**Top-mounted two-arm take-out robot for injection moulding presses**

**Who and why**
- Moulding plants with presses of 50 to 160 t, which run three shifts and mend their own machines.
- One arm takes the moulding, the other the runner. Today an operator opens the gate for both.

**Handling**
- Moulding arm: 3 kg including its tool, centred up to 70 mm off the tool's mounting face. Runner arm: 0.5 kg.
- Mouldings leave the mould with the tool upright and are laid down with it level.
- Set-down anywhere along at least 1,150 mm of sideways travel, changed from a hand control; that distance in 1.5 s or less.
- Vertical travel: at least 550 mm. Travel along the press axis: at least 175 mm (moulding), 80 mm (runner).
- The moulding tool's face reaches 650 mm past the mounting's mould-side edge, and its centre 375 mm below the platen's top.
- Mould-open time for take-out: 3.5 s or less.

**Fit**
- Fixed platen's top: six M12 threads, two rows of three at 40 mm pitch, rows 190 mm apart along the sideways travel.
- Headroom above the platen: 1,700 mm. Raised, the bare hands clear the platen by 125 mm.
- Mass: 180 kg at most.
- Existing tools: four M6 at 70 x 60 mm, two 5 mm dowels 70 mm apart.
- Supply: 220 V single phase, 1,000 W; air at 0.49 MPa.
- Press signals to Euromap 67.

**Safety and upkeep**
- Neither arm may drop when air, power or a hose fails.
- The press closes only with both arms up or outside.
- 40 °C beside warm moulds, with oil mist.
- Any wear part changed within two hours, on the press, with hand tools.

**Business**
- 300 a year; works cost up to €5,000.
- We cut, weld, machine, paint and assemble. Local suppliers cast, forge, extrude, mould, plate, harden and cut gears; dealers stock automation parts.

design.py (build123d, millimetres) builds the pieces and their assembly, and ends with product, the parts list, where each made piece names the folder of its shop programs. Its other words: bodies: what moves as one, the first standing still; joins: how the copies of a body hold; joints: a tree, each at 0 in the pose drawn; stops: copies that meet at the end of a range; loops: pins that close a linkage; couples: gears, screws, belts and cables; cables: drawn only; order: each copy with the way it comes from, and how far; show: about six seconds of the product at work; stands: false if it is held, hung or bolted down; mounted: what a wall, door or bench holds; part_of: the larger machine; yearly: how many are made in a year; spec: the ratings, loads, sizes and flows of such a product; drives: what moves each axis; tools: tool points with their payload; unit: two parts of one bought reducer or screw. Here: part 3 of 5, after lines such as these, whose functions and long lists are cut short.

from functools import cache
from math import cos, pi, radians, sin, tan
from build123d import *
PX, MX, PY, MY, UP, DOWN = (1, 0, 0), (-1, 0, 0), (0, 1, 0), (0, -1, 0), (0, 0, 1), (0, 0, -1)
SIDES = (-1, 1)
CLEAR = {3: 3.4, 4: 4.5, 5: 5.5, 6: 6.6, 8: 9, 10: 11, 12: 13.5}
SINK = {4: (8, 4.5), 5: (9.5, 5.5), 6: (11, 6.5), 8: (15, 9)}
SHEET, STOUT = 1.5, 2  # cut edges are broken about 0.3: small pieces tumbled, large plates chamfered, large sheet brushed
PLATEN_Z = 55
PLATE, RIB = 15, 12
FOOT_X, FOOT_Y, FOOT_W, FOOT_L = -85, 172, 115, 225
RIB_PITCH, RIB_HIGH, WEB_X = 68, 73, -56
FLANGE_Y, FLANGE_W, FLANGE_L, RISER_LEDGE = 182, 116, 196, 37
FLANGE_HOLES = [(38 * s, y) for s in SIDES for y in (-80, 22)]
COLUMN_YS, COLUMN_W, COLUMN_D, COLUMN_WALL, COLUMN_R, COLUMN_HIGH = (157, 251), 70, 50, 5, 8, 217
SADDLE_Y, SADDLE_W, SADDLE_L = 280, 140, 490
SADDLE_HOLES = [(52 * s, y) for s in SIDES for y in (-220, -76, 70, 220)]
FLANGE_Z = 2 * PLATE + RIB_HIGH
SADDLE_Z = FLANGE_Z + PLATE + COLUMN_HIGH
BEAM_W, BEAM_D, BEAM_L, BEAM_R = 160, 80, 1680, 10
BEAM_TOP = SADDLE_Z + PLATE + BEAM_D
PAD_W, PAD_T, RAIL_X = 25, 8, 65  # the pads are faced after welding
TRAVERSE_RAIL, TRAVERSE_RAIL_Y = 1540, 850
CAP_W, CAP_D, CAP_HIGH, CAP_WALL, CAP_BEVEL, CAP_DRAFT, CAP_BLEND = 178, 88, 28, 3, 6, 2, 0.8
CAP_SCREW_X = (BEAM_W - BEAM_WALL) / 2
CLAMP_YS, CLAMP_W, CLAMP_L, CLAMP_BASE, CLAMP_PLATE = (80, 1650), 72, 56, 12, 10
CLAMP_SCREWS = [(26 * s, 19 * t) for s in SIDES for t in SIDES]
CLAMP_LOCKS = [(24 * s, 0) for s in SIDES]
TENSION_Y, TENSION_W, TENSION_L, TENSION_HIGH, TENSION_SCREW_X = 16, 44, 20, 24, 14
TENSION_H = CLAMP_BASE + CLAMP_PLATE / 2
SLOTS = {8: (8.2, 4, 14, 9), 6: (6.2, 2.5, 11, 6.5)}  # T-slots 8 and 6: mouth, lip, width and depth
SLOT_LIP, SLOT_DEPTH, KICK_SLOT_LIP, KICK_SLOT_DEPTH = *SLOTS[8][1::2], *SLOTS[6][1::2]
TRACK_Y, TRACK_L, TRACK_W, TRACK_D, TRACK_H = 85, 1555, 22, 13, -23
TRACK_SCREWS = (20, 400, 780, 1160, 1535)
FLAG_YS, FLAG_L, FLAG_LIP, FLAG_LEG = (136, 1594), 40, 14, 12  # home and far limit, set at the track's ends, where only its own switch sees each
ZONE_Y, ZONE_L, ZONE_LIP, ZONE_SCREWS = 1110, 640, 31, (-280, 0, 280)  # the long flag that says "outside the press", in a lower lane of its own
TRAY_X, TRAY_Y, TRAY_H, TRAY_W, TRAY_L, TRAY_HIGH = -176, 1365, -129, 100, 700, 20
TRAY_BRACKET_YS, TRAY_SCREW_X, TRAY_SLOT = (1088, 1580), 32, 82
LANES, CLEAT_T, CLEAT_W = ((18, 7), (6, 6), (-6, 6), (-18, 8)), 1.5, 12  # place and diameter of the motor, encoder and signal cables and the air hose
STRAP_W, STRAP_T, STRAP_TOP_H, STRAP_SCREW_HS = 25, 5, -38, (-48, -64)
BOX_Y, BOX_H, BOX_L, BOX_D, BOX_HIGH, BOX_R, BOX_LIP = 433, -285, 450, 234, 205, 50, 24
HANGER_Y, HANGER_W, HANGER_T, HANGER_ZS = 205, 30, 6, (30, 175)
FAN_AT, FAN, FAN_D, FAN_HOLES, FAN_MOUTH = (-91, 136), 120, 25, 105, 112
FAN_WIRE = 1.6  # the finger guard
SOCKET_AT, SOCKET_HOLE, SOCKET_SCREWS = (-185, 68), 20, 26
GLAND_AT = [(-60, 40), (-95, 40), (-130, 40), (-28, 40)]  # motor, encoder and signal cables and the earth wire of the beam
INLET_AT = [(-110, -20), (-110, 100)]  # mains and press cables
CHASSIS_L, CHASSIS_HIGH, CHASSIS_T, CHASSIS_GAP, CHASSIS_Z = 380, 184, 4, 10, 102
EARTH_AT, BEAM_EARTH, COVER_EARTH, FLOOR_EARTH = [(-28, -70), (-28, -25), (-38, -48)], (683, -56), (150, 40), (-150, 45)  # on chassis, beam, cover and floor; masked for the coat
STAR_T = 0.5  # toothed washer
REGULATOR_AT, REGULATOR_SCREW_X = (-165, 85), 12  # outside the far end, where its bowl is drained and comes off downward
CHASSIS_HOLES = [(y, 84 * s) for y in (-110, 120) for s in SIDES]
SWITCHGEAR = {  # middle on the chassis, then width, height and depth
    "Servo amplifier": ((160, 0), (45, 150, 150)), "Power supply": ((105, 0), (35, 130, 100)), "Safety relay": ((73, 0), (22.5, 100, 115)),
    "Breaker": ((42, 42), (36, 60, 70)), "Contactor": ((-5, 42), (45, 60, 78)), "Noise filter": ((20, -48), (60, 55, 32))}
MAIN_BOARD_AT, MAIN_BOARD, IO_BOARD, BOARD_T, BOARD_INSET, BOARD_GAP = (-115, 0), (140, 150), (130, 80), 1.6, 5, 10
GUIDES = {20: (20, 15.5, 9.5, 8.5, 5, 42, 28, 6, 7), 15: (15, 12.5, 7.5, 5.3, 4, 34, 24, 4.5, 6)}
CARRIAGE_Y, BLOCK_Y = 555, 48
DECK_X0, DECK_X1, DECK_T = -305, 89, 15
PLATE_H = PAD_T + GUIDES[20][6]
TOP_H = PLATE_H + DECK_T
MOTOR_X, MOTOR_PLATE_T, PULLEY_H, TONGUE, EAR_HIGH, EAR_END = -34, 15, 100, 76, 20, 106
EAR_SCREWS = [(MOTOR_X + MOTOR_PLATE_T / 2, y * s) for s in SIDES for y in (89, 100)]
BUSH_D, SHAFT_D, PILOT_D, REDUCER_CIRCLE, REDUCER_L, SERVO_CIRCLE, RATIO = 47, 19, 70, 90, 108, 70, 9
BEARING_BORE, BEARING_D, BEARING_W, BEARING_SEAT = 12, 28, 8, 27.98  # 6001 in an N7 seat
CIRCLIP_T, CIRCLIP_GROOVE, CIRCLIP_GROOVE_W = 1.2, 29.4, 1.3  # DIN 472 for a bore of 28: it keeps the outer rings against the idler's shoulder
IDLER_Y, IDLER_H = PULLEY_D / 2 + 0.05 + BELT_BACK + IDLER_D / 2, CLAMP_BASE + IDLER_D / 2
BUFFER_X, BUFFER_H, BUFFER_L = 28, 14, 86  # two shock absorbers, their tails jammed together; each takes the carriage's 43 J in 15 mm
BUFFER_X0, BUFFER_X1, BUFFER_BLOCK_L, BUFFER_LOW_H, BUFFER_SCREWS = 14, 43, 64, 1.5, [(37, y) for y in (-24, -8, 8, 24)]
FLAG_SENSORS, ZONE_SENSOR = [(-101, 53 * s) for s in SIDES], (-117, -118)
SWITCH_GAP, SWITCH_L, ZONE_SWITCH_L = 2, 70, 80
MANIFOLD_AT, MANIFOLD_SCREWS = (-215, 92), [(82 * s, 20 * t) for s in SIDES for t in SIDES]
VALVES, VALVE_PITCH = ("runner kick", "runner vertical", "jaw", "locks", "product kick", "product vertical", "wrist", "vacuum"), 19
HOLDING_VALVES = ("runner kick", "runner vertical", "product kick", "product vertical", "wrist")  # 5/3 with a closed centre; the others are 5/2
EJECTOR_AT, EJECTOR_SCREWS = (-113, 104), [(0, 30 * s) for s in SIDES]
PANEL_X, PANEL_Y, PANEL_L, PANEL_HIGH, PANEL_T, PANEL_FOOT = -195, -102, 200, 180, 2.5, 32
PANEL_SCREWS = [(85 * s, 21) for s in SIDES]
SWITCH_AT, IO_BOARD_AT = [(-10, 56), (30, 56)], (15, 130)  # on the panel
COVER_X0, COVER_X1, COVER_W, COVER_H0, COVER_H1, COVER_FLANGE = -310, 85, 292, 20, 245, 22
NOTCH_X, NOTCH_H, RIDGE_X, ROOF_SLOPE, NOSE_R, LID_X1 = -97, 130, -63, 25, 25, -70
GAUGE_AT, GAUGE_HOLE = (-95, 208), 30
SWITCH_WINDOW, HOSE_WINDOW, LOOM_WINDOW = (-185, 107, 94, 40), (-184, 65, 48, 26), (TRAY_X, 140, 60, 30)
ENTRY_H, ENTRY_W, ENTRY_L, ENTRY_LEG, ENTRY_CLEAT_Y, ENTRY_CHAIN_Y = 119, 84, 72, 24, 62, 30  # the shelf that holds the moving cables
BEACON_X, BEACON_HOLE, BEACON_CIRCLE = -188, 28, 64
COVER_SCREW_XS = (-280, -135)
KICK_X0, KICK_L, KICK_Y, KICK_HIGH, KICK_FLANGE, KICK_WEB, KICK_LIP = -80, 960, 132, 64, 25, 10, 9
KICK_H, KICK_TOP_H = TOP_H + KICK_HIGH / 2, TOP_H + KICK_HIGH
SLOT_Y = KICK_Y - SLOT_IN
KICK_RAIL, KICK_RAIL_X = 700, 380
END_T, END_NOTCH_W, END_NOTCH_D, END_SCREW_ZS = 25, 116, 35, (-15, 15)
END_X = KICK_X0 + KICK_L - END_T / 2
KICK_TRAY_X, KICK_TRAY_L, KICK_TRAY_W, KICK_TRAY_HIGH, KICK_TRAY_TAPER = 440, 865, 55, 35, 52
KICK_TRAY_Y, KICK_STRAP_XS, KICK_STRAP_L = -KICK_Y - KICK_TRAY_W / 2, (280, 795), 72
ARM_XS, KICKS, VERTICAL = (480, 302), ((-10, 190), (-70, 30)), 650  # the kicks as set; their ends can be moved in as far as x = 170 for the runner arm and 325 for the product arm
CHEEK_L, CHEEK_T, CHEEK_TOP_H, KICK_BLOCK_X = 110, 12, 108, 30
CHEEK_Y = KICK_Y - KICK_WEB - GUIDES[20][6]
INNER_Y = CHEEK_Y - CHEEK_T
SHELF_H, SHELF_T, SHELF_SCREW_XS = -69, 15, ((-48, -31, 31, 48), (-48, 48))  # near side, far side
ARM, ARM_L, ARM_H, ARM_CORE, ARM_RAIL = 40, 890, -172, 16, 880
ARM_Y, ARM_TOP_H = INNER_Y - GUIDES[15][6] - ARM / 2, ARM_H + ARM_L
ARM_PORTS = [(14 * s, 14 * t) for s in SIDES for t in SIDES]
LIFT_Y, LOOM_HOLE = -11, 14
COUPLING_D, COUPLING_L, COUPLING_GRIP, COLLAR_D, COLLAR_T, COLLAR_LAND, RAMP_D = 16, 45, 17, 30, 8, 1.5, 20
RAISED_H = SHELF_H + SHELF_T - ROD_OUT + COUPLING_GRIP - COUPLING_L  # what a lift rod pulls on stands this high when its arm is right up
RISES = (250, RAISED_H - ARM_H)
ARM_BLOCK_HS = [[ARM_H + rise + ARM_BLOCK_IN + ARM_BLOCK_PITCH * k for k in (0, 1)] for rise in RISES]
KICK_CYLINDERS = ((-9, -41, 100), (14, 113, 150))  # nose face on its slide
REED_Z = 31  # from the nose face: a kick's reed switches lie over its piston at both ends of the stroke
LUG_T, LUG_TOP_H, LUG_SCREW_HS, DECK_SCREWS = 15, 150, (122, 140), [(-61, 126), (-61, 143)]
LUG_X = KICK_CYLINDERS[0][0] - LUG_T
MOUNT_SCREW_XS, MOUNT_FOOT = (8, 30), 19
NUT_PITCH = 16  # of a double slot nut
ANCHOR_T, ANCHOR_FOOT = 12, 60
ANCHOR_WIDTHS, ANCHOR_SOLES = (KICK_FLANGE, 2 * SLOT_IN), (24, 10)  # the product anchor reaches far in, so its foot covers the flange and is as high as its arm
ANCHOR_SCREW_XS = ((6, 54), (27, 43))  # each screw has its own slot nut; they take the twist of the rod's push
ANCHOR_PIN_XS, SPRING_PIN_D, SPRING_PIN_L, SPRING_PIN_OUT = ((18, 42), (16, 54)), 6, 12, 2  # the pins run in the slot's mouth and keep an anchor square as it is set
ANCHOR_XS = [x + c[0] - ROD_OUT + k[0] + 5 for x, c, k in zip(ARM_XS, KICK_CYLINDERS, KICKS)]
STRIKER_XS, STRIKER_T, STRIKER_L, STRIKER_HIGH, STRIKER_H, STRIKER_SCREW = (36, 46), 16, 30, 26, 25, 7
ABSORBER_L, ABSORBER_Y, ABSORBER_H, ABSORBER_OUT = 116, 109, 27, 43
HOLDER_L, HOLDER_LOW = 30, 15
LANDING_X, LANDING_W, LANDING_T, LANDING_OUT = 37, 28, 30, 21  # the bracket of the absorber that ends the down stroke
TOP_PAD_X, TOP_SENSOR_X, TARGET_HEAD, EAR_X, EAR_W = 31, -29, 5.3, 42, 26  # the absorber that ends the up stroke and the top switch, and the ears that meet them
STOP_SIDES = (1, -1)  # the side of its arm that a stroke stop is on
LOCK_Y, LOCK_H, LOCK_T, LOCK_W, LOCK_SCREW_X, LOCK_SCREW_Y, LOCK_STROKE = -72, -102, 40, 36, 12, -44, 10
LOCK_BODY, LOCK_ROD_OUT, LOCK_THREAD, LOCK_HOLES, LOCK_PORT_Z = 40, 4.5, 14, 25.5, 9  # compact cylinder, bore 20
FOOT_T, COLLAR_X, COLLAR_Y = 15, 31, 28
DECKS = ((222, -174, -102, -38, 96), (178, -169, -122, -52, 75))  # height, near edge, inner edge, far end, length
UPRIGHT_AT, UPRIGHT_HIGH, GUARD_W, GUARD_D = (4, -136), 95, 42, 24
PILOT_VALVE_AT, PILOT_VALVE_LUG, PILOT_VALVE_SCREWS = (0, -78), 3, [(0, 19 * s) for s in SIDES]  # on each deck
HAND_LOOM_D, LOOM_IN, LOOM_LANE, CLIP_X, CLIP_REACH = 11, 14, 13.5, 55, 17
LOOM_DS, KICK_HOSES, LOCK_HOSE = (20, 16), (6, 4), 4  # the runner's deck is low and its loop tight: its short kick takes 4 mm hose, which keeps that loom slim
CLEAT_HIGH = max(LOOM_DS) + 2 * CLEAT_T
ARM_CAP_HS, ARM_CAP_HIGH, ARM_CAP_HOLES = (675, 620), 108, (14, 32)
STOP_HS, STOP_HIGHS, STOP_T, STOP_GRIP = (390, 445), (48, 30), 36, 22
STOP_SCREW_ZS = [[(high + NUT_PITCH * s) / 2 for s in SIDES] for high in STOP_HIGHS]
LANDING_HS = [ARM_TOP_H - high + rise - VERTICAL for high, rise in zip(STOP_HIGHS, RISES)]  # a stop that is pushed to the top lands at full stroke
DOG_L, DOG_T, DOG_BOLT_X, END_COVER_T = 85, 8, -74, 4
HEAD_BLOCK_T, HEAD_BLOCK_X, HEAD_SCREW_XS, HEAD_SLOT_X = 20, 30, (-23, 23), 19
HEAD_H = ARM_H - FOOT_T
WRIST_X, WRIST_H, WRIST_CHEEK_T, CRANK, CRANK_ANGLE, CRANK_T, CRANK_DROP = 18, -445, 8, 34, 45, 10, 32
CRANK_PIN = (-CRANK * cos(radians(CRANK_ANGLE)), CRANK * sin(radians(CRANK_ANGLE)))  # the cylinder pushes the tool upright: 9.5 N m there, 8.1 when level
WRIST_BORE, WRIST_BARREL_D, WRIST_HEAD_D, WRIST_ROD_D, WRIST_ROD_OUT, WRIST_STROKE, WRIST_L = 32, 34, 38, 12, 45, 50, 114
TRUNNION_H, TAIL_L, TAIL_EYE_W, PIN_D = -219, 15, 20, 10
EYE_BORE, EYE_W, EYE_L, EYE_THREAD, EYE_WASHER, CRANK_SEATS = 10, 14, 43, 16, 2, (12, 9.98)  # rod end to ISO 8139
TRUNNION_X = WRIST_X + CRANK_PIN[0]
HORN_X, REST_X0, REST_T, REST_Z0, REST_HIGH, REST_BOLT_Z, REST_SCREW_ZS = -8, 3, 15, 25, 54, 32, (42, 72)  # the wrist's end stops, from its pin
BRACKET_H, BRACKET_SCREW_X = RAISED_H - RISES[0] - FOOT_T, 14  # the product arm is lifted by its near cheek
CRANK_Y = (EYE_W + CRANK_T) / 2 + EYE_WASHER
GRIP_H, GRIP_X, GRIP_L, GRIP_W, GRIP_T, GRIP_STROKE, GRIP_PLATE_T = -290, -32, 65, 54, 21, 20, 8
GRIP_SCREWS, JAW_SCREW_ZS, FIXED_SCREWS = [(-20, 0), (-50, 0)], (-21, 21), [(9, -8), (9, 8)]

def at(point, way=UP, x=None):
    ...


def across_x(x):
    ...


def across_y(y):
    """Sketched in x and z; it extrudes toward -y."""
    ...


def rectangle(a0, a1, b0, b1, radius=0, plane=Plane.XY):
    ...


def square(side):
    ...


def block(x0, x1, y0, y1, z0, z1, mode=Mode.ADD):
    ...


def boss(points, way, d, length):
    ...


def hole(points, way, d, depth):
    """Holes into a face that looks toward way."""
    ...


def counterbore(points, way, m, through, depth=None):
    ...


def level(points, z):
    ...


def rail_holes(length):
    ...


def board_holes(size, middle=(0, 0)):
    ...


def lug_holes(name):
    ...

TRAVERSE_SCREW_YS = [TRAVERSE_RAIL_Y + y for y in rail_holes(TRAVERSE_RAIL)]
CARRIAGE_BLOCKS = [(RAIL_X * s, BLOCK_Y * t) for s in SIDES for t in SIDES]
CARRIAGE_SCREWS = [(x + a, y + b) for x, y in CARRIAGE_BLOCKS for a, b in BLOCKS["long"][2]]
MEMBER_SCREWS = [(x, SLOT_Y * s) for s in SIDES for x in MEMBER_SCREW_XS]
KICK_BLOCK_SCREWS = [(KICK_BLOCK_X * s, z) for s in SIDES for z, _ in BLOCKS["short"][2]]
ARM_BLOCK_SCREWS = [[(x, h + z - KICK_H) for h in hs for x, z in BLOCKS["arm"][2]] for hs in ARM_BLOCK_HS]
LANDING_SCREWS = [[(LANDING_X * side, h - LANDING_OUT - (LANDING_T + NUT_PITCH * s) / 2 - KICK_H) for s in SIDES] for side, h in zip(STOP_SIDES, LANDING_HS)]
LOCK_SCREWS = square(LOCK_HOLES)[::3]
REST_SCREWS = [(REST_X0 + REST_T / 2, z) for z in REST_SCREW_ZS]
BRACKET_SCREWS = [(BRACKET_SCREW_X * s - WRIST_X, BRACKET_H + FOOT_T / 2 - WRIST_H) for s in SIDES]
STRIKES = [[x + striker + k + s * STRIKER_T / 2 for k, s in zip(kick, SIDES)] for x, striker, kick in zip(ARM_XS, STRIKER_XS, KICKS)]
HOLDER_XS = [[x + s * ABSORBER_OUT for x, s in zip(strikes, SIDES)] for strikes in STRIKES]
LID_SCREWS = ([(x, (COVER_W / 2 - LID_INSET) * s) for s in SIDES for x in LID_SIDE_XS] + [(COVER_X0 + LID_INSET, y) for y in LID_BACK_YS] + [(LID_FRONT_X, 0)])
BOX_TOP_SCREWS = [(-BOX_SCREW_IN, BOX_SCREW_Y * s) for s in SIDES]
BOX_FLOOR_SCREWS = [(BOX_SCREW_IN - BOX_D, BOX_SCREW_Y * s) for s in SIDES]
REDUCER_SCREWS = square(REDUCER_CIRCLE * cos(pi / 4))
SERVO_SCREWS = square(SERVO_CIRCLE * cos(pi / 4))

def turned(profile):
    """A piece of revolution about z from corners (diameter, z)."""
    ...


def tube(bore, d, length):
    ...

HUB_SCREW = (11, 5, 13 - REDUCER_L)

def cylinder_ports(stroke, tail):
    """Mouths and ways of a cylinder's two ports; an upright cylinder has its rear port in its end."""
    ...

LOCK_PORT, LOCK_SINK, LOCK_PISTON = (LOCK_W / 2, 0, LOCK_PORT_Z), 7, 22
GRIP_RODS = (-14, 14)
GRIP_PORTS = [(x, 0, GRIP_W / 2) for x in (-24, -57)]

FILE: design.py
def gripper_body():
    """Its front face lies at x = 0."""
    with BuildPart() as part:
        extrude(rectangle(-GRIP_T / 2, GRIP_T / 2, -GRIP_W / 2, GRIP_W / 2, 2, across_x(-GRIP_L)), GRIP_L)
        hole([(0, 0, z) for z in GRIP_RODS], PX, 8.06, 30)
        hole([(-30, 0, z) for z in GRIP_RODS], PX, 16, GRIP_STROKE + 8)
        counterbore([(x, GRIP_T / 2, z) for x, z in GRIP_SCREWS], PY, 4, GRIP_T)
        hole(GRIP_PORTS, UP, 5, 5)
    return part.part


def gripper_slide():
    with BuildPart() as part:
        block(2, 10, 1 - GRIP_T / 2, GRIP_T / 2 - 1, 1 - GRIP_W / 2, GRIP_W / 2 - 1)
        boss([(2, 0, z) for z in GRIP_RODS], MX, 8, 32 + GRIP_STROKE)
        boss([(-30 - GRIP_STROKE, 0, z) for z in GRIP_RODS], MX, 15.9, 8)
        hole([(10, 0, z) for z in JAW_SCREW_ZS], PX, 4, 8)
    return part.part


def push_fitting():
    return turned([(0, -4), (5, -4), (5, 0), (10, 0), (10, 14), (0, 14)])


def slot_nut(m, pitch=0, size=8):
    """Its face bears on the slot's lips at z = 0; with a pitch it has two holes."""
    (mouth, lip, width, depth), half = SLOTS[size], pitch / 2 + 7
    with BuildPart() as part:
        block(-half, half, 0.2 - width / 2, width / 2 - 0.2, lip + 0.5 - depth, 0)
        block(-half, half, 0.1 - mouth / 2, mouth / 2 - 0.1, 0, lip - 0.5)
        hole([(x, 0, lip - 0.5) for x in {-pitch / 2, pitch / 2}], UP, m, depth - 1)
    return part.part


VALVE_PORTS = {name: [(VALVE_PITCH * (k - (len(VALVES) - 1) / 2), y, 63) for y in (-22, -8)] for k, name in enumerate(VALVES)}
GALLERY_PORTS, EJECTOR_PORTS = [(82, 7 * s, 20) for s in SIDES], [(0, -2, 44), (0, -15, 44)]


def valve_manifold():
    half = len(VALVES) * VALVE_PITCH / 2
    with BuildPart() as part:
        block(-half - 12, half + 12, -28, 28, 0, 10)
        block(-half, half, -28, 28, 10, 25)
        for name, ((x, _, _), _) in VALVE_PORTS.items():
            with Locations((x, 0, 25)):
                Box(VALVE_PITCH - 1, 98 if name in HOLDING_VALVES else 84, 28, align=(Align.CENTER, Align.CENTER, Align.MIN))
        boss([port for pair in VALVE_PORTS.values() for port in pair], DOWN, 11, 10)
        boss(GALLERY_PORTS, DOWN, 9, 10)
        hole(level(MANIFOLD_SCREWS, 10), UP, CLEAR[4], 10)
    return part.part


def vacuum_ejector():
    with BuildPart() as part:
        block(-10, 10, -36, 36, 0, 10)
        block(-10, 10, -23, 23, 10, 34)
        boss([(0, 14, 34)], UP, 16, 30)
        boss(EJECTOR_PORTS, DOWN, 11, 10)
        hole(level(EJECTOR_SCREWS, 10), UP, CLEAR[4], 10)
    return part.part


AIR_IN, AIR_OUT = (32, -14, 20), (-32, 14, 20)


def filter_regulator():
    """Its back lies at z = 0; the bowl hangs toward -y."""
    with BuildPart() as part:
        block(-20, 20, -20, 20, 0, 40)
        boss([(0, 20, 20)], PY, 29, 45)
        boss([(0, -20, 20)], MY, 36, 62)
        boss([(0, -82, 20)], MY, 10, 12)
        boss([(-38, 0, 20)], PX, 11, 76)
        boss([AIR_IN], PY, 11.5, 14)
        boss([AIR_OUT], MY, 11.5, 14)
        hole([(REGULATOR_SCREW_X * s, 0, 0) for s in SIDES], DOWN, 4, 10)
    return part.part


def pressure_switch():
    with BuildPart() as part:
        extrude(rectangle(-15, 15, -15, 15, 2), 36)
        block(-11, 11, -2, 11, 35, 36, Mode.SUBTRACT)
        hole([(10 * s, 10 * s, 0) for s in SIDES], DOWN, 3, 8)
    return part.part


def pressure_gauge():
    return turned([(0, -8), (10, -8), (10, 0), (15, 0), (15, 22), (27, 24), (27, 39), (23, 39), (23, 38), (0, 38)])


def switchgear(name):
    """A unit of the control box with two fixing lugs and two rows of terminals; its back lies at z = 0."""
    w, high, depth = SWITCHGEAR[name][1]
    with BuildPart() as part:
        block(-w / 2, w / 2, -high / 2, high / 2, 0, depth)
        block(-9, 9, -high / 2 - 11, high / 2 + 11, 0, 3)
        with Locations((0, 0, depth + 4)), GridLocations(0, high - 22, 1, 2):
            Box(w - 10, 14, 8)
        hole([(0, y - SWITCHGEAR[name][0][1], 3) for _, y in lug_holes(name)], UP, CLEAR[4], 3)
    return part.part


def earth_lug():
    with BuildPart() as part:
        add(tube(4.3, 8, 1))
        block(-2, 2, 3, 9, 0, 1)
        boss([(0, 8, 2.5)], PY, 5, 9)
    return part.part


def fan():
    with BuildPart() as part:
        extrude(rectangle(-FAN / 2, FAN / 2, -FAN / 2, FAN / 2, 5), FAN_D)
        hole([(0, 0, FAN_D)], UP, FAN - 5, FAN_D)
        boss([(0, 0, 0)], UP, 44, FAN_D - 1)
        with Locations((0, 0, 1.5)), PolarLocations(40, 4, 45):
            Box(39, 5, 3)
        with Locations((0, 0, 14)), PolarLocations(37, 7):
            Box(34, 26, 1.5, rotation=(35, 0, 0))
        hole(level(square(FAN_HOLES), 0), DOWN, 4, 10)
    return part.part


def fan_guard():
    with BuildPart() as part:
        with BuildSketch():
            for r in (44, 33, 22):
                Circle(r + FAN_WIRE / 2)
                Circle(r - FAN_WIRE / 2, mode=Mode.SUBTRACT)
            for angle in (45, 135):
                Rectangle(FAN_HOLES / cos(pi / 4), FAN_WIRE, rotation=angle)
            with Locations(*square(FAN_HOLES)):
                Circle(4)
                Circle(CLEAR[4] / 2, mode=Mode.SUBTRACT)
        extrude(amount=FAN_WIRE)
    return part.part


def pendant_socket():
    with BuildPart() as part:
        extrude(rectangle(-17, 17, -17, 17, 3), 4)
        boss([(0, 0, 20)], DOWN, SOCKET_HOLE - 0.5, 27)
        hole([(0, 0, -7)], DOWN, 15, 8)
        hole(level(square(SOCKET_SCREWS), 0), DOWN, 3, 4)
    return part.part


def cable_gland():
    return turned([(10, -8), (16, -8), (16, 0), (21, 0), (21, 19), (15, 25), (10, 25)])


def loom_grommet():
    return turned([(LOOM_HOLE - 3, 2), (LOOM_HOLE + 6, 2), (LOOM_HOLE + 6, 0), (LOOM_HOLE + 0.08, 0), (LOOM_HOLE + 0.08, -16), (LOOM_HOLE - 3, -16)])


def cleat(lanes, screws, m):
    """Holds cables (place, diameter) down on a floor at z = 0; they run along y."""
    ends = [x + (d / 2 + CLEAT_T) * s for x, d in lanes for s in SIDES] + [x + 6 * s for x in screws for s in SIDES]
    with BuildPart() as part:
        with BuildSketch(across_y(CLEAT_W / 2)):
            add(rectangle(min(ends), max(ends), 0, CLEAT_T))
            for wall, mode in ((CLEAT_T, Mode.ADD), (0, Mode.SUBTRACT)):
                for x, d in lanes:
                    with Locations((x, 0)):
                        SlotCenterToCenter(d, d + 2 * wall, rotation=90, mode=mode)
            add(rectangle(min(ends), max(ends), -CLEAT_HIGH, 0), mode=Mode.SUBTRACT)
        extrude(amount=CLEAT_W)
        hole([(x, 0, CLEAT_T) for x in screws], UP, CLEAR[m], CLEAT_T)
    return part.part


def tray_cleat():
    return cleat(LANES, [TRAY_SCREW_X * s for s in SIDES], 5)


def twin_cleat():
    """Holds both looms down in the kick tray by one screw between them."""
    half = LOOM_LANE + max(LOOM_DS) / 2 + CLEAT_T
    with BuildPart() as part:
        with BuildSketch(across_y(CLEAT_W / 2)):
            add(rectangle(-half, half, 0, CLEAT_HIGH))
            for s, d in zip(SIDES, LOOM_DS):
                with Locations((-LOOM_LANE * s, 0)):
                    SlotCenterToCenter(d, d, rotation=90, mode=Mode.SUBTRACT)
        extrude(amount=CLEAT_W)
        hole([(0, 0, 0)], DOWN, CLEAR[5], CLEAT_HIGH)
    return part.part


def loom_clip(arm):
    return cleat([(-CLIP_REACH, LOOM_DS[arm])], [0], 4)


def cable_entry():
    """Plugs the far window of the cover, whose outer face lies at z = 0."""
    w, high = LOOM_WINDOW[2:]
    with BuildPart() as part:
        extrude(rectangle(-w / 2 - 3, w / 2 + 3, -high / 2 - 3, high / 2 + 3, 8), 4)
        extrude(rectangle(-w / 2 - 0.04, w / 2 + 0.04, -high / 2 - 0.04, high / 2 + 0.04, 5.04), -8)
        for x, d in LANES:
            hole([(x, 0, 4)], UP, d, 12)
    return part.part


def edge_guard():
    """Lines the hose window of the cover, whose outer face lies at z = 0."""
    w, high = HOSE_WINDOW[2:]
    with BuildPart() as part:
        with BuildSketch(Plane.XY.offset(-SHEET - 1)):
            RectangleRounded(w + 1.8, high + 1.8, 5.9)
            RectangleRounded(w - 2, high - 2, 4, mode=Mode.SUBTRACT)
        extrude(amount=SHEET + 2)
        with BuildSketch():
            RectangleRounded(w + 6, high + 6, 8)
            RectangleRounded(w, high, 5, mode=Mode.SUBTRACT)
        extrude(amount=-SHEET, mode=Mode.SUBTRACT)
    return part.part


def bearing_ring(inner):
    return tube(BEARING_BORE, 17.1, BEARING_W) if inner else tube(17.2, BEARING_D, BEARING_W)


def circlip():
    eyes = [(11.5, 4.5 * s) for s in SIDES]
    with BuildPart() as part:
        with BuildSketch():
            Circle(CIRCLIP_GROOVE / 2)
            Circle(CIRCLIP_GROOVE / 2 - 2.9, mode=Mode.SUBTRACT)
            add(rectangle(0, CIRCLIP_GROOVE, -4, 4), mode=Mode.SUBTRACT)
            with Locations(*eyes):
                Circle(2.2)
                Circle(1, mode=Mode.SUBTRACT)
        extrude(amount=CIRCLIP_T)
    return part.part


# Where each copy stands

PLATEN = Pos(0, 0, PLATEN_Z)
BEAM = PLATEN * Pos(0, 0, BEAM_TOP)
BOX = BEAM * Pos(-BEAM_W / 2 - HANGER_T, BOX_Y, BOX_H)
CHASSIS = BOX * at((-CHASSIS_GAP, 0, CHASSIS_Z), MX, MY)
FAN_FACE = BOX * at((FAN_AT[0], SHEET - BOX_L / 2, FAN_AT[1]), PY)
SOCKET_FACE = BOX * at((SOCKET_AT[0], SHEET - BOX_L / 2, SOCKET_AT[1]), PY)
CARRIAGE = BEAM * Pos(0, CARRIAGE_Y, 0)
REDUCER = CARRIAGE * at((MOTOR_X, 0, PULLEY_H), PX)
SERVO = REDUCER * Pos(0, 0, -REDUCER_L)
IDLERS = [CARRIAGE * at((0, IDLER_Y * s, IDLER_H), PX) for s in SIDES]
PANEL = CARRIAGE * Pos(PANEL_X, PANEL_Y, TOP_H)
PANEL_FRONT = PANEL * at((0, 0, 0), MY)
CLAMPS = [BEAM * Pos(0, y, 0) * Rot(0, 0, turn) for y, turn in zip(CLAMP_YS, (0, 180))]
SLIDES = [CARRIAGE * Pos(x, 0, 0) for x in ARM_XS]
ARMS = [slide * Pos(0, ARM_Y, 0) for slide in SLIDES]
KICK_NOSES = [slide * at(nose, PX) for slide, nose in zip(SLIDES, KICK_CYLINDERS)]
LIFT_NOSES = [slide * at((0, LIFT_Y, SHELF_H + SHELF_T), UP, MX) for slide in SLIDES]
COUPLINGS = [slide * Pos(0, LIFT_Y, RAISED_H - rise) for slide, rise in zip(SLIDES, RISES)]
LOCK_NOSES = [slide * at((0, LOCK_Y, LOCK_H), MY) for slide in SLIDES]
WRIST = ARMS[0] * Pos(WRIST_X, 0, WRIST_H)
WRIST_NOSE = ARMS[0] * at((TRUNNION_X, 0, TRUNNION_H - TAIL_L - WRIST_L), UP, MY)
WRIST_EYE = WRIST * at((CRANK_PIN[0], 0, CRANK_PIN[1]), UP, MY)
WRIST_OUT = TRUNNION_H - WRIST_H - CRANK_PIN[1] - (TAIL_L + WRIST_L + WRIST_ROD_OUT + EYE_L - EYE_THREAD)
WRIST_PINS = [ARMS[0] * at((x, ARM / 2 + WRIST_CHEEK_T, h), MY) for x, h in ((WRIST_X, WRIST_H), (TRUNNION_X, TRUNNION_H))]
REST_HEAD = 5
RESTS = [WRIST * at((HORN_X + REST_HEAD, CRANK_Y, REST_BOLT_Z), MX, UP), WRIST * at((CRANK_DROP - REST_HEAD, 0, REST_BOLT_Z), PX, UP)]
HAND = ARMS[1] * Rot(0, 0, 90)
GRIPPER = HAND * Pos(GRIP_X, ARM / 2 + GRIP_PLATE_T + GRIP_T / 2, GRIP_H)
KICK_ABSORBERS = [CARRIAGE * at((x, ABSORBER_Y * s, ABSORBER_H), way) for s, xs in zip(SIDES, STRIKES) for x, way in zip(xs, (PX, MX))]
HOLDERS = [CARRIAGE * Pos(x, ABSORBER_Y * s, ABSORBER_H) * Rot(0, 0, 90 - 90 * s) for s, xs in zip(SIDES, HOLDER_XS) for x in xs]
GLANDS = [BOX * at((x, BOX_L / 2, z), PY) for x, z in GLAND_AT] + [BOX * at((x, y, SHEET), DOWN) for x, y in INLET_AT]
EARTHS = ([CHASSIS * Pos(*spot, CHASSIS_T) for spot in EARTH_AT]
          + [BEAM * at((-BEAM_W / 2, *BEAM_EARTH), MX, UP), BOX * at((SHEET - BOX_D, *COVER_EARTH), PX), BOX * Pos(*FLOOR_EARTH, 2 * SHEET)])
REGULATOR = BOX * at((REGULATOR_AT[0], BOX_L / 2, REGULATOR_AT[1]), PY, MX)
ENTRY = CARRIAGE * Pos(TRAY_X, COVER_W / 2, ENTRY_H)
CLIPS = [slide * Pos(CLIP_X, deck[1] + LOOM_IN + CLIP_REACH, deck[0]) * Rot(0, 0, 90) for slide, deck in zip(SLIDES, DECKS)]
PILOT_VALVES = [slide * Pos(*PILOT_VALVE_AT, deck[0]) for slide, deck in zip(SLIDES, DECKS)]
ARM_FLANKS = [arm * Rot(0, 0, 90 - 90 * s) for arm, s in zip(ARMS, STOP_SIDES)]
LANDINGS = [arm * Pos(LANDING_X * side, 0, h) for arm, side, h in zip(ARMS, STOP_SIDES, LANDING_HS)]
TRACK_FACE = -BEAM_W / 2 - TRACK_D
FLAG_SCREW_YS = [*FLAG_YS, *[ZONE_Y + y for y in ZONE_SCREWS]]
FLAG_SWITCH_H, ZONE_SWITCH_H, TOP_SWITCH_H = TRACK_H + FLAG_LEG + SWITCH_GAP, TRACK_H - FLAG_LEG + STOUT + SWITCH_GAP, RAISED_H + TARGET_HEAD + SWITCH_GAP
STROKES = [k[1] - k[0] for k in KICKS]
REED_ZS = [(REED_Z, REED_Z + stroke) for stroke in STROKES]
STOP_SCREW_HS = [[h + z for z in zs] for h, zs in zip(STOP_HS, STOP_SCREW_ZS)]


def on(frames, points, way=UP, x=None):
    """Places at these points of each frame, looking toward way."""
    return [frame * at(p, way, x) for frame in (frames if isinstance(frames, list) else [frames]) for p in points]


def both(frames, points, inward=False):
    """Places at points (x, y, z) on the near side and then on the far side, looking outward or inward."""
    ways = (PY, MY) if inward else (MY, PY)
    return [place for frame in (frames if isinstance(frames, list) else [frames]) for s, way in zip(SIDES, ways) for place in on(frame, [(x, y * s, z) for x, y, z in points], way)]


def ports(nose, stroke, tail=None):
    return [nose * at(mouth, way, (-1, 1, 0) if way == UP else spout) for (mouth, way), spout in zip(cylinder_ports(stroke, tail), (UP, DOWN))]


RAIL_SEAT = {size: GUIDES[size][1] - GUIDES[size][3] for size in GUIDES}
PLACES = {
    "Riser foot": on(PLATEN, [(FOOT_X, FOOT_Y, 0)]),
    "Riser rib": on(PLATEN, [(FOOT_X, FOOT_Y + RIB_PITCH * k, PLATE) for k in (-1, 0, 1)]),
    "Riser web": on(PLATEN, [(WEB_X, FOOT_Y + RIB_PITCH / 2 * s, PLATE) for s in SIDES]),
    "Riser top": on(PLATEN, [(0, FLANGE_Y, FLANGE_Z - PLATE)]),
    "Pedestal flange": on(PLATEN, [(0, FLANGE_Y, FLANGE_Z)]),
    "Pedestal column": on(PLATEN, [(0, y, FLANGE_Z + PLATE) for y in COLUMN_YS]),
    "Pedestal gusset": on(PLATEN, [(0, COLUMN_YS[0] - COLUMN_D / 2, FLANGE_Z + PLATE)]),
    "Pedestal brace": on(PLATEN, [(0, COLUMN_YS[1] + COLUMN_D / 2, SADDLE_Z)]),
    "Pedestal saddle": on(PLATEN, [(0, SADDLE_Y, SADDLE_Z)]),
    "Flange screw": on(PLATEN, [(x, FLANGE_Y + y, FLANGE_Z + PLATE) for x, y in FLANGE_HOLES]),
    "Saddle screw": on(PLATEN, [(x, SADDLE_Y + y, SADDLE_Z) for x, y in SADDLE_HOLES], DOWN),
    "Beam": [BEAM],
    "Rail pad": on(BEAM, [(RAIL_X * s, 0, 0) for s in SIDES]),
    "Traverse rail": on(BEAM, [(RAIL_X * s, TRAVERSE_RAIL_Y, PAD_T) for s in SIDES]),
    "Traverse rail screw": on(BEAM, [(RAIL_X * s, y, PAD_T + RAIL_SEAT[20]) for s in SIDES for y in TRAVERSE_SCREW_YS]),
    "Beam cap": on(BEAM, [(0, 0, -BEAM_D / 2)], MY) + on(BEAM, [(0, BEAM_L, -BEAM_D / 2)], PY),
    "Beam cap screw": both(BEAM * Pos(0, BEAM_L / 2, 0), [(CAP_SCREW_X * s, BEAM_L / 2 + CAP_WALL, -BEAM_D / 2) for s in SIDES]),
    "Clamp base": CLAMPS,
    "Clamp plate": on(CLAMPS, [(0, 0, CLAMP_BASE)]),
    "Clamp screw": on(CLAMPS, level(CLAMP_SCREWS, CLAMP_BASE + CLAMP_PLATE - 4)),
    "Clamp lock screw": on(CLAMPS, level(CLAMP_LOCKS, CLAMP_BASE + CLAMP_PLATE)),
    "Tension block": on(BEAM, [(0, TENSION_Y, 0)]),

    "Tension block screw": on(BEAM, [(TENSION_SCREW_X * s, TENSION_Y, TENSION_HIGH - 6) for s in SIDES]),
    "Tension screw": on(BEAM, [(0, TENSION_Y - TENSION_L / 2, TENSION_H)], MY),
    "Belt": on(BEAM, [(0, CLAMP_YS[0], CLAMP_BASE)]),
    "Flag track": on(BEAM, [(-BEAM_W / 2, TRACK_Y, TRACK_H)], PY, MX),
    "Track screw": on(BEAM, [(TRACK_FACE + SLOT_DEPTH, TRACK_Y + y, TRACK_H) for y in TRACK_SCREWS], MX),
    "Flag": on(BEAM, [(TRACK_FACE, y, TRACK_H) for y in FLAG_YS]),
    "Zone flag": on(BEAM, [(TRACK_FACE, ZONE_Y, TRACK_H)]),
    "Flag nut": on(BEAM, [(TRACK_FACE + SLOT_LIP, y, TRACK_H) for y in FLAG_SCREW_YS], MX),
    "Flag screw": on(BEAM, [(TRACK_FACE - STOUT, y, TRACK_H) for y in FLAG_SCREW_YS], MX),
    "Tray bracket": on(BEAM, [(-BEAM_W / 2, y, 0) for y in TRAY_BRACKET_YS]),
    "Tray bracket screw": on(BEAM, [(-BEAM_W / 2 - STRAP_T, y, h) for y in TRAY_BRACKET_YS for h in STRAP_SCREW_HS], MX),
    "Traverse tray": on(BEAM, [(TRAY_X, TRAY_Y, TRAY_H)]),
    "Tray cleat": on(BEAM, [(TRAY_X, TRAY_BRACKET_YS[0], TRAY_H + SHEET)]),
    "Tray screw": on(BEAM, [(TRAY_X + TRAY_SCREW_X * s, y, TRAY_H + SHEET + t) for s in SIDES for y, t in zip(TRAY_BRACKET_YS, (CLEAT_T, 0))]),

    "Box hanger": on(BOX, [(0, HANGER_Y * s, 0) for s in SIDES]),
    "Hanger screw": on(BOX, [(0, HANGER_Y * s, h - BOX_H) for s in SIDES for h in STRAP_SCREW_HS], MX),
    "Box screw": on(BOX, [(-SHEET, HANGER_Y * s, z) for s in SIDES for z in HANGER_ZS], MX),
    "Box body": [BOX],
    "Box fan end": on(BOX, [(0, SHEET - BOX_L / 2, 0)]),
    "Box vent end": on(BOX, [(0, BOX_L / 2, 0)]),
    "Box cover": [BOX],
    "Box nut": on(BOX, level(BOX_TOP_SCREWS, BOX_HIGH - 2 * SHEET), DOWN) + on(BOX, level(BOX_FLOOR_SCREWS, 2 * SHEET)),
    "Box cover screw": on(BOX, level(BOX_TOP_SCREWS, BOX_HIGH)) + on(BOX, level(BOX_FLOOR_SCREWS, 0), DOWN),
    "Chassis standoff": on(CHASSIS, level(CHASSIS_HOLES, -CHASSIS_GAP)),
    "Box chassis": [CHASSIS],
    "Chassis screw": on(CHASSIS, level(CHASSIS_HOLES, CHASSIS_T)),
    **{name: on(CHASSIS, [(*middle, CHASSIS_T)]) for name, (middle, _) in SWITCHGEAR.items()},
    "Switchgear screw": on(CHASSIS, level([p for name in SWITCHGEAR for p in lug_holes(name)], CHASSIS_T + 3)),
    "Earth washer": EARTHS,
    "Earth lug": on(EARTHS, [(0, 0, STAR_T)]),
    "Earth screw": on(EARTHS[:4], [(0, 0, STAR_T + 1)]),
    "Earth stud": on(EARTHS[4:], [(0, 0, -SHEET)]),
    "Earth nut": on(EARTHS[4:], [(0, 0, STAR_T + 1)]),
    "Board standoff": on(CHASSIS, level(board_holes(MAIN_BOARD, MAIN_BOARD_AT), 0)) + on(PANEL_FRONT, level(board_holes(IO_BOARD, IO_BOARD_AT), 0), DOWN),
    "Main board": on(CHASSIS, [(*MAIN_BOARD_AT, BOARD_GAP)]),
    "Board screw": on(CHASSIS, level(board_holes(MAIN_BOARD, MAIN_BOARD_AT), BOARD_GAP + BOARD_T)) + on(PANEL_FRONT, level(board_holes(IO_BOARD, IO_BOARD_AT), -BOARD_GAP - BOARD_T), DOWN),
    "Fan guard": [FAN_FACE],
    "Fan": on(FAN_FACE, [(0, 0, FAN_WIRE)]),
    "Fan screw": on(FAN_FACE, level(square(FAN_HOLES), -SHEET), DOWN),
    "Pendant socket": [SOCKET_FACE],
    "Socket screw": on(SOCKET_FACE, level(square(SOCKET_SCREWS), -SHEET), DOWN),
    "Cable gland": GLANDS,
    "Gland nut": on(GLANDS, [(0, 0, -SHEET)], DOWN),
    "Filter regulator": [REGULATOR],
    "Regulator screw": on(REGULATOR, [(REGULATOR_SCREW_X * s, 0, -SHEET) for s in SIDES], DOWN),

    "Traverse block": on(CARRIAGE, level(CARRIAGE_BLOCKS, PAD_T)),
    "Carriage plate": on(CARRIAGE, [(0, 0, PLATE_H)]),
    "Carriage screw": on(CARRIAGE, level(CARRIAGE_SCREWS, TOP_H)),
    "Motor plate": on(CARRIAGE, [(MOTOR_X, 0, PULLEY_H)]),
    "Motor plate screw": on(CARRIAGE, level(EAR_SCREWS, TOP_H + EAR_HIGH)),
    "Reducer housing": [REDUCER], "Reducer output": [REDUCER], "Reducer input": [REDUCER],
    "Reducer screw": on(REDUCER, level(REDUCER_SCREWS, MOTOR_PLATE_T - SINK[6][1])),
    "Hub screw": on(REDUCER, [HUB_SCREW], PY),
    "Servo housing": [SERVO], "Servo rotor": [SERVO],
    "Servo screw": on(SERVO, level(SERVO_SCREWS, -8), DOWN),
    "Drive pulley": on(CARRIAGE, [(0, 0, PULLEY_H)], PX),
    "Keyless bush": on(CARRIAGE, [(-10, 0, PULLEY_H)], PX),
    "Belt wrap": on(CARRIAGE, [(0, 0, PULLEY_H)]),
    "Idler": IDLERS, "Idler axle": IDLERS,
    "Idler bearing inner ring": on(IDLERS, [(0, 0, -BEARING_W), (0, 0, 0)]),
    "Idler bearing outer ring": on(IDLERS, [(0, 0, -BEARING_W), (0, 0, 0)]),
    "Idler circlip": on(IDLERS, [(0, 0, BEARING_W)]),
    "Idler washer": on(IDLERS, [(0, 0, BEARING_W)]),
    "Idler screw": on(IDLERS, [(0, 0, BEARING_W + 1.6)]),
    "Buffer block": on(CARRIAGE, [(BUFFER_X, 0, BUFFER_H)]),
    "Buffer block screw": on(CARRIAGE, level(BUFFER_SCREWS, TOP_H)),
    "Traverse absorber": both(CARRIAGE, [(BUFFER_X, BUFFER_L, BUFFER_H)]),
    "Flag switch": on(CARRIAGE, level(FLAG_SENSORS, FLAG_SWITCH_H)),
    "Flag switch nut": on(CARRIAGE, level(FLAG_SENSORS, TOP_H)),
    "Zone switch": on(CARRIAGE, [(*ZONE_SENSOR, ZONE_SWITCH_H)]),
    "Zone switch nut": on(CARRIAGE, [(*ZONE_SENSOR, PLATE_H)], DOWN),
    "Valve manifold": on(CARRIAGE, [(*MANIFOLD_AT, TOP_H)]),
    "Vacuum ejector": on(CARRIAGE, [(*EJECTOR_AT, TOP_H)]),
    "Valve screw": on(CARRIAGE, [(x + a, y + b, TOP_H + 10) for (x, y), screws in ((MANIFOLD_AT, MANIFOLD_SCREWS), (EJECTOR_AT, EJECTOR_SCREWS)) for a, b in screws]),
    "Instrument panel": [PANEL],
    "Panel screw": on(PANEL, level(PANEL_SCREWS, PANEL_T)),
    "Pressure switch": on(PANEL_FRONT, level(SWITCH_AT, 0)),
    "Switch screw": on(PANEL_FRONT, [(x + 10 * s, z + 10 * s, -PANEL_T) for x, z in SWITCH_AT for s in SIDES], DOWN),
    "Pressure gauge": on(CARRIAGE, [(GAUGE_AT[0], PANEL_Y, GAUGE_AT[1])], MY),
    "Gauge nut": on(CARRIAGE, [(GAUGE_AT[0], PANEL_Y + PANEL_T, GAUGE_AT[1])], PY),
    "Carriage board": on(PANEL_FRONT, [(*IO_BOARD_AT, -BOARD_GAP)], DOWN, MX),
    "Cover near side": on(CARRIAGE, [(0, -COVER_W / 2, 0)]),
    "Cover far side": on(CARRIAGE, [(0, COVER_W / 2, 0)]),
    "Edge guard": on(CARRIAGE, [(HOSE_WINDOW[0], -COVER_W / 2, HOSE_WINDOW[1])], MY),
    "Cable entry": on(CARRIAGE, [(LOOM_WINDOW[0], COVER_W / 2, LOOM_WINDOW[1])], PY),
    "Entry shelf": [ENTRY],
    "Entry cleat": on(ENTRY, [(0, ENTRY_CLEAT_Y, 0)]),
    "Entry screw": on(ENTRY, [(TRAY_SCREW_X * s, ENTRY_CLEAT_Y, CLEAT_T) for s in SIDES]),
    "Entry nut": on(ENTRY, [(TRAY_SCREW_X * s, ENTRY_CLEAT_Y, -STOUT) for s in SIDES], DOWN),
    "Cover back": on(CARRIAGE, [(COVER_X0, 0, COVER_H0)]),
    "Cover roof": on(CARRIAGE, [(RIDGE_X, 0, COVER_H1 - SHEET)]),
    "Cover screw": both(CARRIAGE, [(x, COVER_W / 2, PLATE_H + DECK_T / 2) for x in COVER_SCREW_XS]),
    "Cover lid": on(CARRIAGE, [(BEACON_X, 0, COVER_H1 - SHEET)]),
    "Lid nut": on(CARRIAGE, level(LID_SCREWS, COVER_H1 - 2 * SHEET), DOWN),
    "Lid screw": on(CARRIAGE, level(LID_SCREWS, COVER_H1)),

    "Near member": on(CARRIAGE, [(0, -KICK_Y, KICK_H)]),
    "Far member": on(CARRIAGE, [(0, KICK_Y, KICK_H)]),
    "Member screw": on(CARRIAGE, level(MEMBER_SCREWS, PLATE_H), DOWN),
    "Kick rail": [place * Rot(0, 0, 90) for place in both(CARRIAGE, [(KICK_RAIL_X, KICK_Y - KICK_WEB, KICK_H)], True)],
    "Kick rail screw": both(CARRIAGE, [(KICK_RAIL_X + x, KICK_Y - KICK_WEB - RAIL_SEAT[20], KICK_H) for x in rail_holes(KICK_RAIL)], True),
    "Kick end plate": on(CARRIAGE, [(END_X, 0, KICK_H)]),
    "End plate screw": both(CARRIAGE, [(END_X, KICK_Y, KICK_H + z) for z in END_SCREW_ZS]),
    "Kick strap": on(CARRIAGE, [(x, -SLOT_Y, TOP_H - STRAP_T) for x in KICK_STRAP_XS]),
    "Kick strap screw": on(CARRIAGE, [(x + 6 * s, -SLOT_Y, TOP_H - STRAP_T) for x in KICK_STRAP_XS for s in SIDES], DOWN),
    "Kick tray": on(CARRIAGE, [(KICK_TRAY_X, KICK_TRAY_Y, TOP_H)]),
    "Loom cleat": on(CARRIAGE, [(KICK_STRAP_XS[0], KICK_TRAY_Y, TOP_H + SHEET)], UP, PY),
    "Cleat screw": on(CARRIAGE, [(KICK_STRAP_XS[0], KICK_TRAY_Y, TOP_H + SHEET + CLEAT_HIGH)]),
    "Kick tray screw": on(CARRIAGE, [(KICK_STRAP_XS[1], KICK_TRAY_Y, TOP_H + SHEET)]),
    "Absorber holder": HOLDERS,
    "Holder screw": on(HOLDERS, [(NUT_PITCH / 2 * s, SLOT_Y - ABSORBER_Y, -HOLDER_LOW) for s in SIDES], DOWN),
    "Holder nut": on(HOLDERS, [(0, SLOT_Y - ABSORBER_Y, TOP_H + KICK_SLOT_LIP - ABSORBER_H)], DOWN),
    "Kick absorber": KICK_ABSORBERS,
    "Kick absorber nut": on(KICK_ABSORBERS, [(0, 0, -ABSORBER_OUT - HOLDER_L / 2)], DOWN, PY),
    "Product anchor": on(CARRIAGE, [(ANCHOR_XS[0], -KICK_Y, KICK_TOP_H)]),
    "Runner anchor": on(CARRIAGE, [(ANCHOR_XS[1], KICK_Y, KICK_TOP_H)]),
    "Long anchor screw": on(CARRIAGE, [(ANCHOR_XS[0] + a, -SLOT_Y, KICK_TOP_H + ANCHOR_SOLES[0]) for a in ANCHOR_SCREW_XS[0]]),
    "Anchor screw": on(CARRIAGE, [(ANCHOR_XS[1] + a, SLOT_Y, KICK_TOP_H + ANCHOR_SOLES[1]) for a in ANCHOR_SCREW_XS[1]]),
    "Anchor pin": on(CARRIAGE, [(x + a, SLOT_Y * s, KICK_TOP_H - SPRING_PIN_OUT) for x, s, pins in zip(ANCHOR_XS, SIDES, ANCHOR_PIN_XS) for a in pins]),
    "Anchor slot nut": on(CARRIAGE, [(x + a, SLOT_Y * s, KICK_TOP_H - KICK_SLOT_LIP) for x, s, screws in zip(ANCHOR_XS, SIDES, ANCHOR_SCREW_XS) for a in screws]),
    "Anchor inner nut": on(CARRIAGE, [(x + ANCHOR_T, y, h) for x, (_, y, h) in zip(ANCHOR_XS, KICK_CYLINDERS)], PX),
    "Anchor outer nut": on(CARRIAGE, [(x, y, h) for x, (_, y, h) in zip(ANCHOR_XS, KICK_CYLINDERS)], MX),

    "Kick block": [place * Rot(0, 0, 90) for place in both(SLIDES, [(KICK_BLOCK_X * s, KICK_Y - KICK_WEB, KICK_H) for s in SIDES], True)],
    "Kick block screw": both(SLIDES, [(x, INNER_Y + SINK[5][1], KICK_H + z) for x, z in KICK_BLOCK_SCREWS], True),
    "Near cheek": on(SLIDES, [(0, -INNER_Y, KICK_H)]),
    "Mast cheek": on(SLIDES[0], [(0, INNER_Y, KICK_H)]),
    "Far cheek": on(SLIDES[1], [(0, INNER_Y, KICK_H)]),
    "Slide shelf": on(SLIDES, [(0, 0, SHELF_H)]),
    "Shelf screw": [slide * at((x, CHEEK_Y * s, SHELF_H + SHELF_T / 2), (0, s, 0)) for slide in SLIDES for s, xs in zip(SIDES, SHELF_SCREW_XS) for x in xs],
    "Striker": [slide * at((x, CHEEK_Y * s, STRIKER_H), (0, s, 0)) for slide, x, s in zip(SLIDES, STRIKER_XS, SIDES)],
    "Product lug": on(SLIDES[0], [(LUG_X, -INNER_Y, KICK_H)]),
    "Runner lug": on(SLIDES[1], [(LUG_X, -INNER_Y, KICK_H)]),
    "Lug screw": on(SLIDES, [(LUG_X + LUG_T / 2, -CHEEK_Y, h) for h in LUG_SCREW_HS], MY),
    "Cylinder mount": on(SLIDES[1], [KICK_CYLINDERS[1]]),
    "Mount screw": on(SLIDES[1], [(KICK_CYLINDERS[1][0] + x, INNER_Y + CHEEK_T / 2, CHEEK_TOP_H + MOUNT_FOOT) for x in MOUNT_SCREW_XS]),
    "Product kick barrel": KICK_NOSES[:1], "Runner kick barrel": KICK_NOSES[1:],
    "Product kick rod": on(KICK_NOSES[0], [(0, 0, KICKS[0][0])]), "Runner kick rod": on(KICK_NOSES[1], [(0, 0, KICKS[1][0])]),
    "Kick nose nut": on(KICK_NOSES, [(0, 0, -LUG_T)], DOWN, PY),
    "Kick flow control": [place for nose, stroke in zip(KICK_NOSES, STROKES) for place in ports(nose, stroke)],
    "Reed switch": [place for nose, zs in zip(KICK_NOSES, REED_ZS) for place in on(nose, [(0, 0, z) for z in zs], UP, MY)],
    "Product deck": on(SLIDES[0], [(LUG_X, 0, DECKS[0][0])]),
    "Runner deck": on(SLIDES[1], [(LUG_X, 0, DECKS[1][0])]),
    "Deck upright": [slide * Pos(*UPRIGHT_AT, deck[0]) for slide, deck in zip(SLIDES, DECKS)],
    "Deck screw": on(SLIDES, [(LUG_X - STOUT, y, h) for y, h in DECK_SCREWS], MX),
    "Loom clip": CLIPS[:1], "Runner loom clip": CLIPS[1:],
    "Clip nut": on(CLIPS, [(0, 0, -STOUT)], DOWN),
    "Clip screw": on(CLIPS, [(0, 0, CLEAT_T)]),
    "Pilot valve": PILOT_VALVES,
    "Pilot valve nut": on(PILOT_VALVES, level(PILOT_VALVE_SCREWS, -STOUT), DOWN),
    "Pilot valve screw": on(PILOT_VALVES, level(PILOT_VALVE_SCREWS, PILOT_VALVE_LUG)),
    "Arm block": [arm * at((0, ARM / 2, h), PY) for arm, hs in zip(ARMS, ARM_BLOCK_HS) for h in hs],
    "Arm block screw": [slide * at((x, CHEEK_Y - SINK[4][1], KICK_H + z), PY) for slide, screws in zip(SLIDES, ARM_BLOCK_SCREWS) for x, z in screws],
    "Lift barrel": LIFT_NOSES,
    "Lift rod": [nose * Pos(0, 0, -rise) for nose, rise in zip(LIFT_NOSES, RISES)],
    "Lift nose nut": on(LIFT_NOSES, [(0, 0, -SHELF_T)], DOWN),
    "Lift check valve": [ports(nose, VERTICAL, "port")[0] for nose in LIFT_NOSES],
    "Lift flow control": [ports(nose, VERTICAL, "port")[1] for nose in LIFT_NOSES],
    "Landing bracket": on(LANDINGS, [(0, 0, -LANDING_OUT - LANDING_T)]),
    "Landing screw": [slide * at((x, CHEEK_Y - SINK[6][1], KICK_H + z), PY) for slide, screws in zip(SLIDES, LANDING_SCREWS) for x, z in screws],
    "Lift absorber": LANDINGS,
    "Lift absorber nut": on(LANDINGS, [(0, 0, -LANDING_OUT - LANDING_T)], DOWN, PY),
    "Top absorber": on(SLIDES, [(TOP_PAD_X, LIFT_Y, RAISED_H)], DOWN),
    "Top absorber nut": on(SLIDES, [(TOP_PAD_X, LIFT_Y, SHELF_H + SHELF_T)], UP, PY),
    "Top switch": on(SLIDES, [(TOP_SENSOR_X, LIFT_Y, TOP_SWITCH_H)]),
    "Top switch nut": on(SLIDES, [(TOP_SENSOR_X, LIFT_Y, SHELF_H)], DOWN, PY),
    "Lock bracket": on(SLIDES, [(0, LOCK_Y, LOCK_H)]),
    "Lock bracket screw": on(SLIDES, [(LOCK_SCREW_X * s, LOCK_SCREW_Y, SHELF_H + SHELF_T) for s in SIDES]),
    "Lock barrel": LOCK_NOSES, "Lock pin": LOCK_NOSES,
    "Lock bolt": on(LOCK_NOSES, [(0, 0, -LOCK_ROD_OUT)], DOWN),
    "Lock screw": on(LOCK_NOSES, level(LOCK_SCREWS, LOCK_BODY - LOCK_SINK)),
    "Lock elbow": on(LOCK_NOSES, [LOCK_PORT], PX, DOWN),

    "Arm profile": on(ARMS, [(0, 0, ARM_H)]),
    "Arm rail": on(ARMS, [(0, ARM / 2, ARM_H + ARM_L / 2)], PY),
    "Arm rail screw": on(ARMS, [(0, ARM / 2 + RAIL_SEAT[15], ARM_H + ARM_L / 2 + z) for z in rail_holes(ARM_RAIL)], PY),
    "Arm collar": on(ARMS[0], [(0, 0, HEAD_H)]),
    "Arm foot": on(ARMS[1], [(0, 0, HEAD_H)]),
    "Connecting block": [arm * Pos(0, 0, HEAD_H - HEAD_BLOCK_T) * Rot(0, 0, turn) for arm, turn in zip(ARMS, (0, -90))],
    "Arm foot screw": on(ARMS, level(ARM_PORTS, HEAD_H - HEAD_BLOCK_T + SINK[5][1]), DOWN),
    "Rod coupling": COUPLINGS,
    "Coupling nut": on(COUPLINGS, [(0, 0, COUPLING_L)]),
    "Coupling screw": on(COUPLINGS, [(0, 0, SINK[8][1] - FOOT_T)], DOWN),
    "Switch target": on(COUPLINGS, [(TOP_SENSOR_X, 0, 0)], UP, PY),
    "Arm cap": [arm * Pos(0, -ARM / 2, h) * Rot(0, 0, 180) for arm, h in zip(ARMS, ARM_CAP_HS)],
    "Arm cap nut": [arm * at((0, SLOT_LIP - ARM / 2, h + z), MY, UP) for arm, h in zip(ARMS, ARM_CAP_HS) for z in ARM_CAP_HOLES],
    "Arm cap screw": [arm * at((0, -STOUT - ARM / 2, h + z), MY) for arm, h in zip(ARMS, ARM_CAP_HS) for z in ARM_CAP_HOLES],
    "Arm end cover": on(ARMS[0], [(0, 0, ARM_TOP_H)]),
    "End cover screw": on(ARMS[0], level(ARM_PORTS[::3], ARM_TOP_H + END_COVER_T)),
    "Arm dog": on(ARMS[1], [(0, 0, ARM_TOP_H)]),
    "Dog screw": on(ARMS[1], level(ARM_PORTS[::3], ARM_TOP_H + DOG_T)),
    "Loom grommet": [arm * Pos(0, 0, ARM_TOP_H + t) for arm, t in zip(ARMS, (END_COVER_T, DOG_T))],
    "Dog bolt": on(ARMS[1], [(DOG_BOLT_X, 0, ARM_TOP_H - 20)], DOWN),
    "Dog nut": on(ARMS[1], [(DOG_BOLT_X, 0, ARM_TOP_H + DOG_T)]),
    "Product stop": on(ARMS[0], [(ARM / 2, 0, STOP_HS[0])]),
    "Runner stop": on(ARMS[1], [(0, 0, STOP_HS[1])]),
    "Stop nut": [flank * at((ARM / 2 - SLOT_LIP, 0, h + high / 2), PX, UP) for flank, h, high in zip(ARM_FLANKS, STOP_HS, STOP_HIGHS)],
    "Stop screw": [flank * at((ARM / 2 + STOP_GRIP, 0, h), PX) for flank, hs in zip(ARM_FLANKS, STOP_SCREW_HS) for h in hs],

    "Wrist cheek": on(WRIST, [(0, (ARM + WRIST_CHEEK_T) / 2 * s, 0) for s in SIDES]),
    "Wrist cheek screw": both(ARMS[0], [(x, ARM / 2 + WRIST_CHEEK_T, HEAD_H - HEAD_BLOCK_T / 2) for x in HEAD_SCREW_XS]),
    "Rod bracket": on(ARMS[0], [(0, 0, BRACKET_H)]),
    "Rod bracket screw": on(WRIST, [(x, -ARM / 2, z) for x, z in BRACKET_SCREWS], PY),
    "Wrist stop block": [WRIST],
    "Stop block screw": both(WRIST, [(x, ARM / 2 + WRIST_CHEEK_T, z) for x, z in REST_SCREWS]),
    "Wrist stop bolt": RESTS,
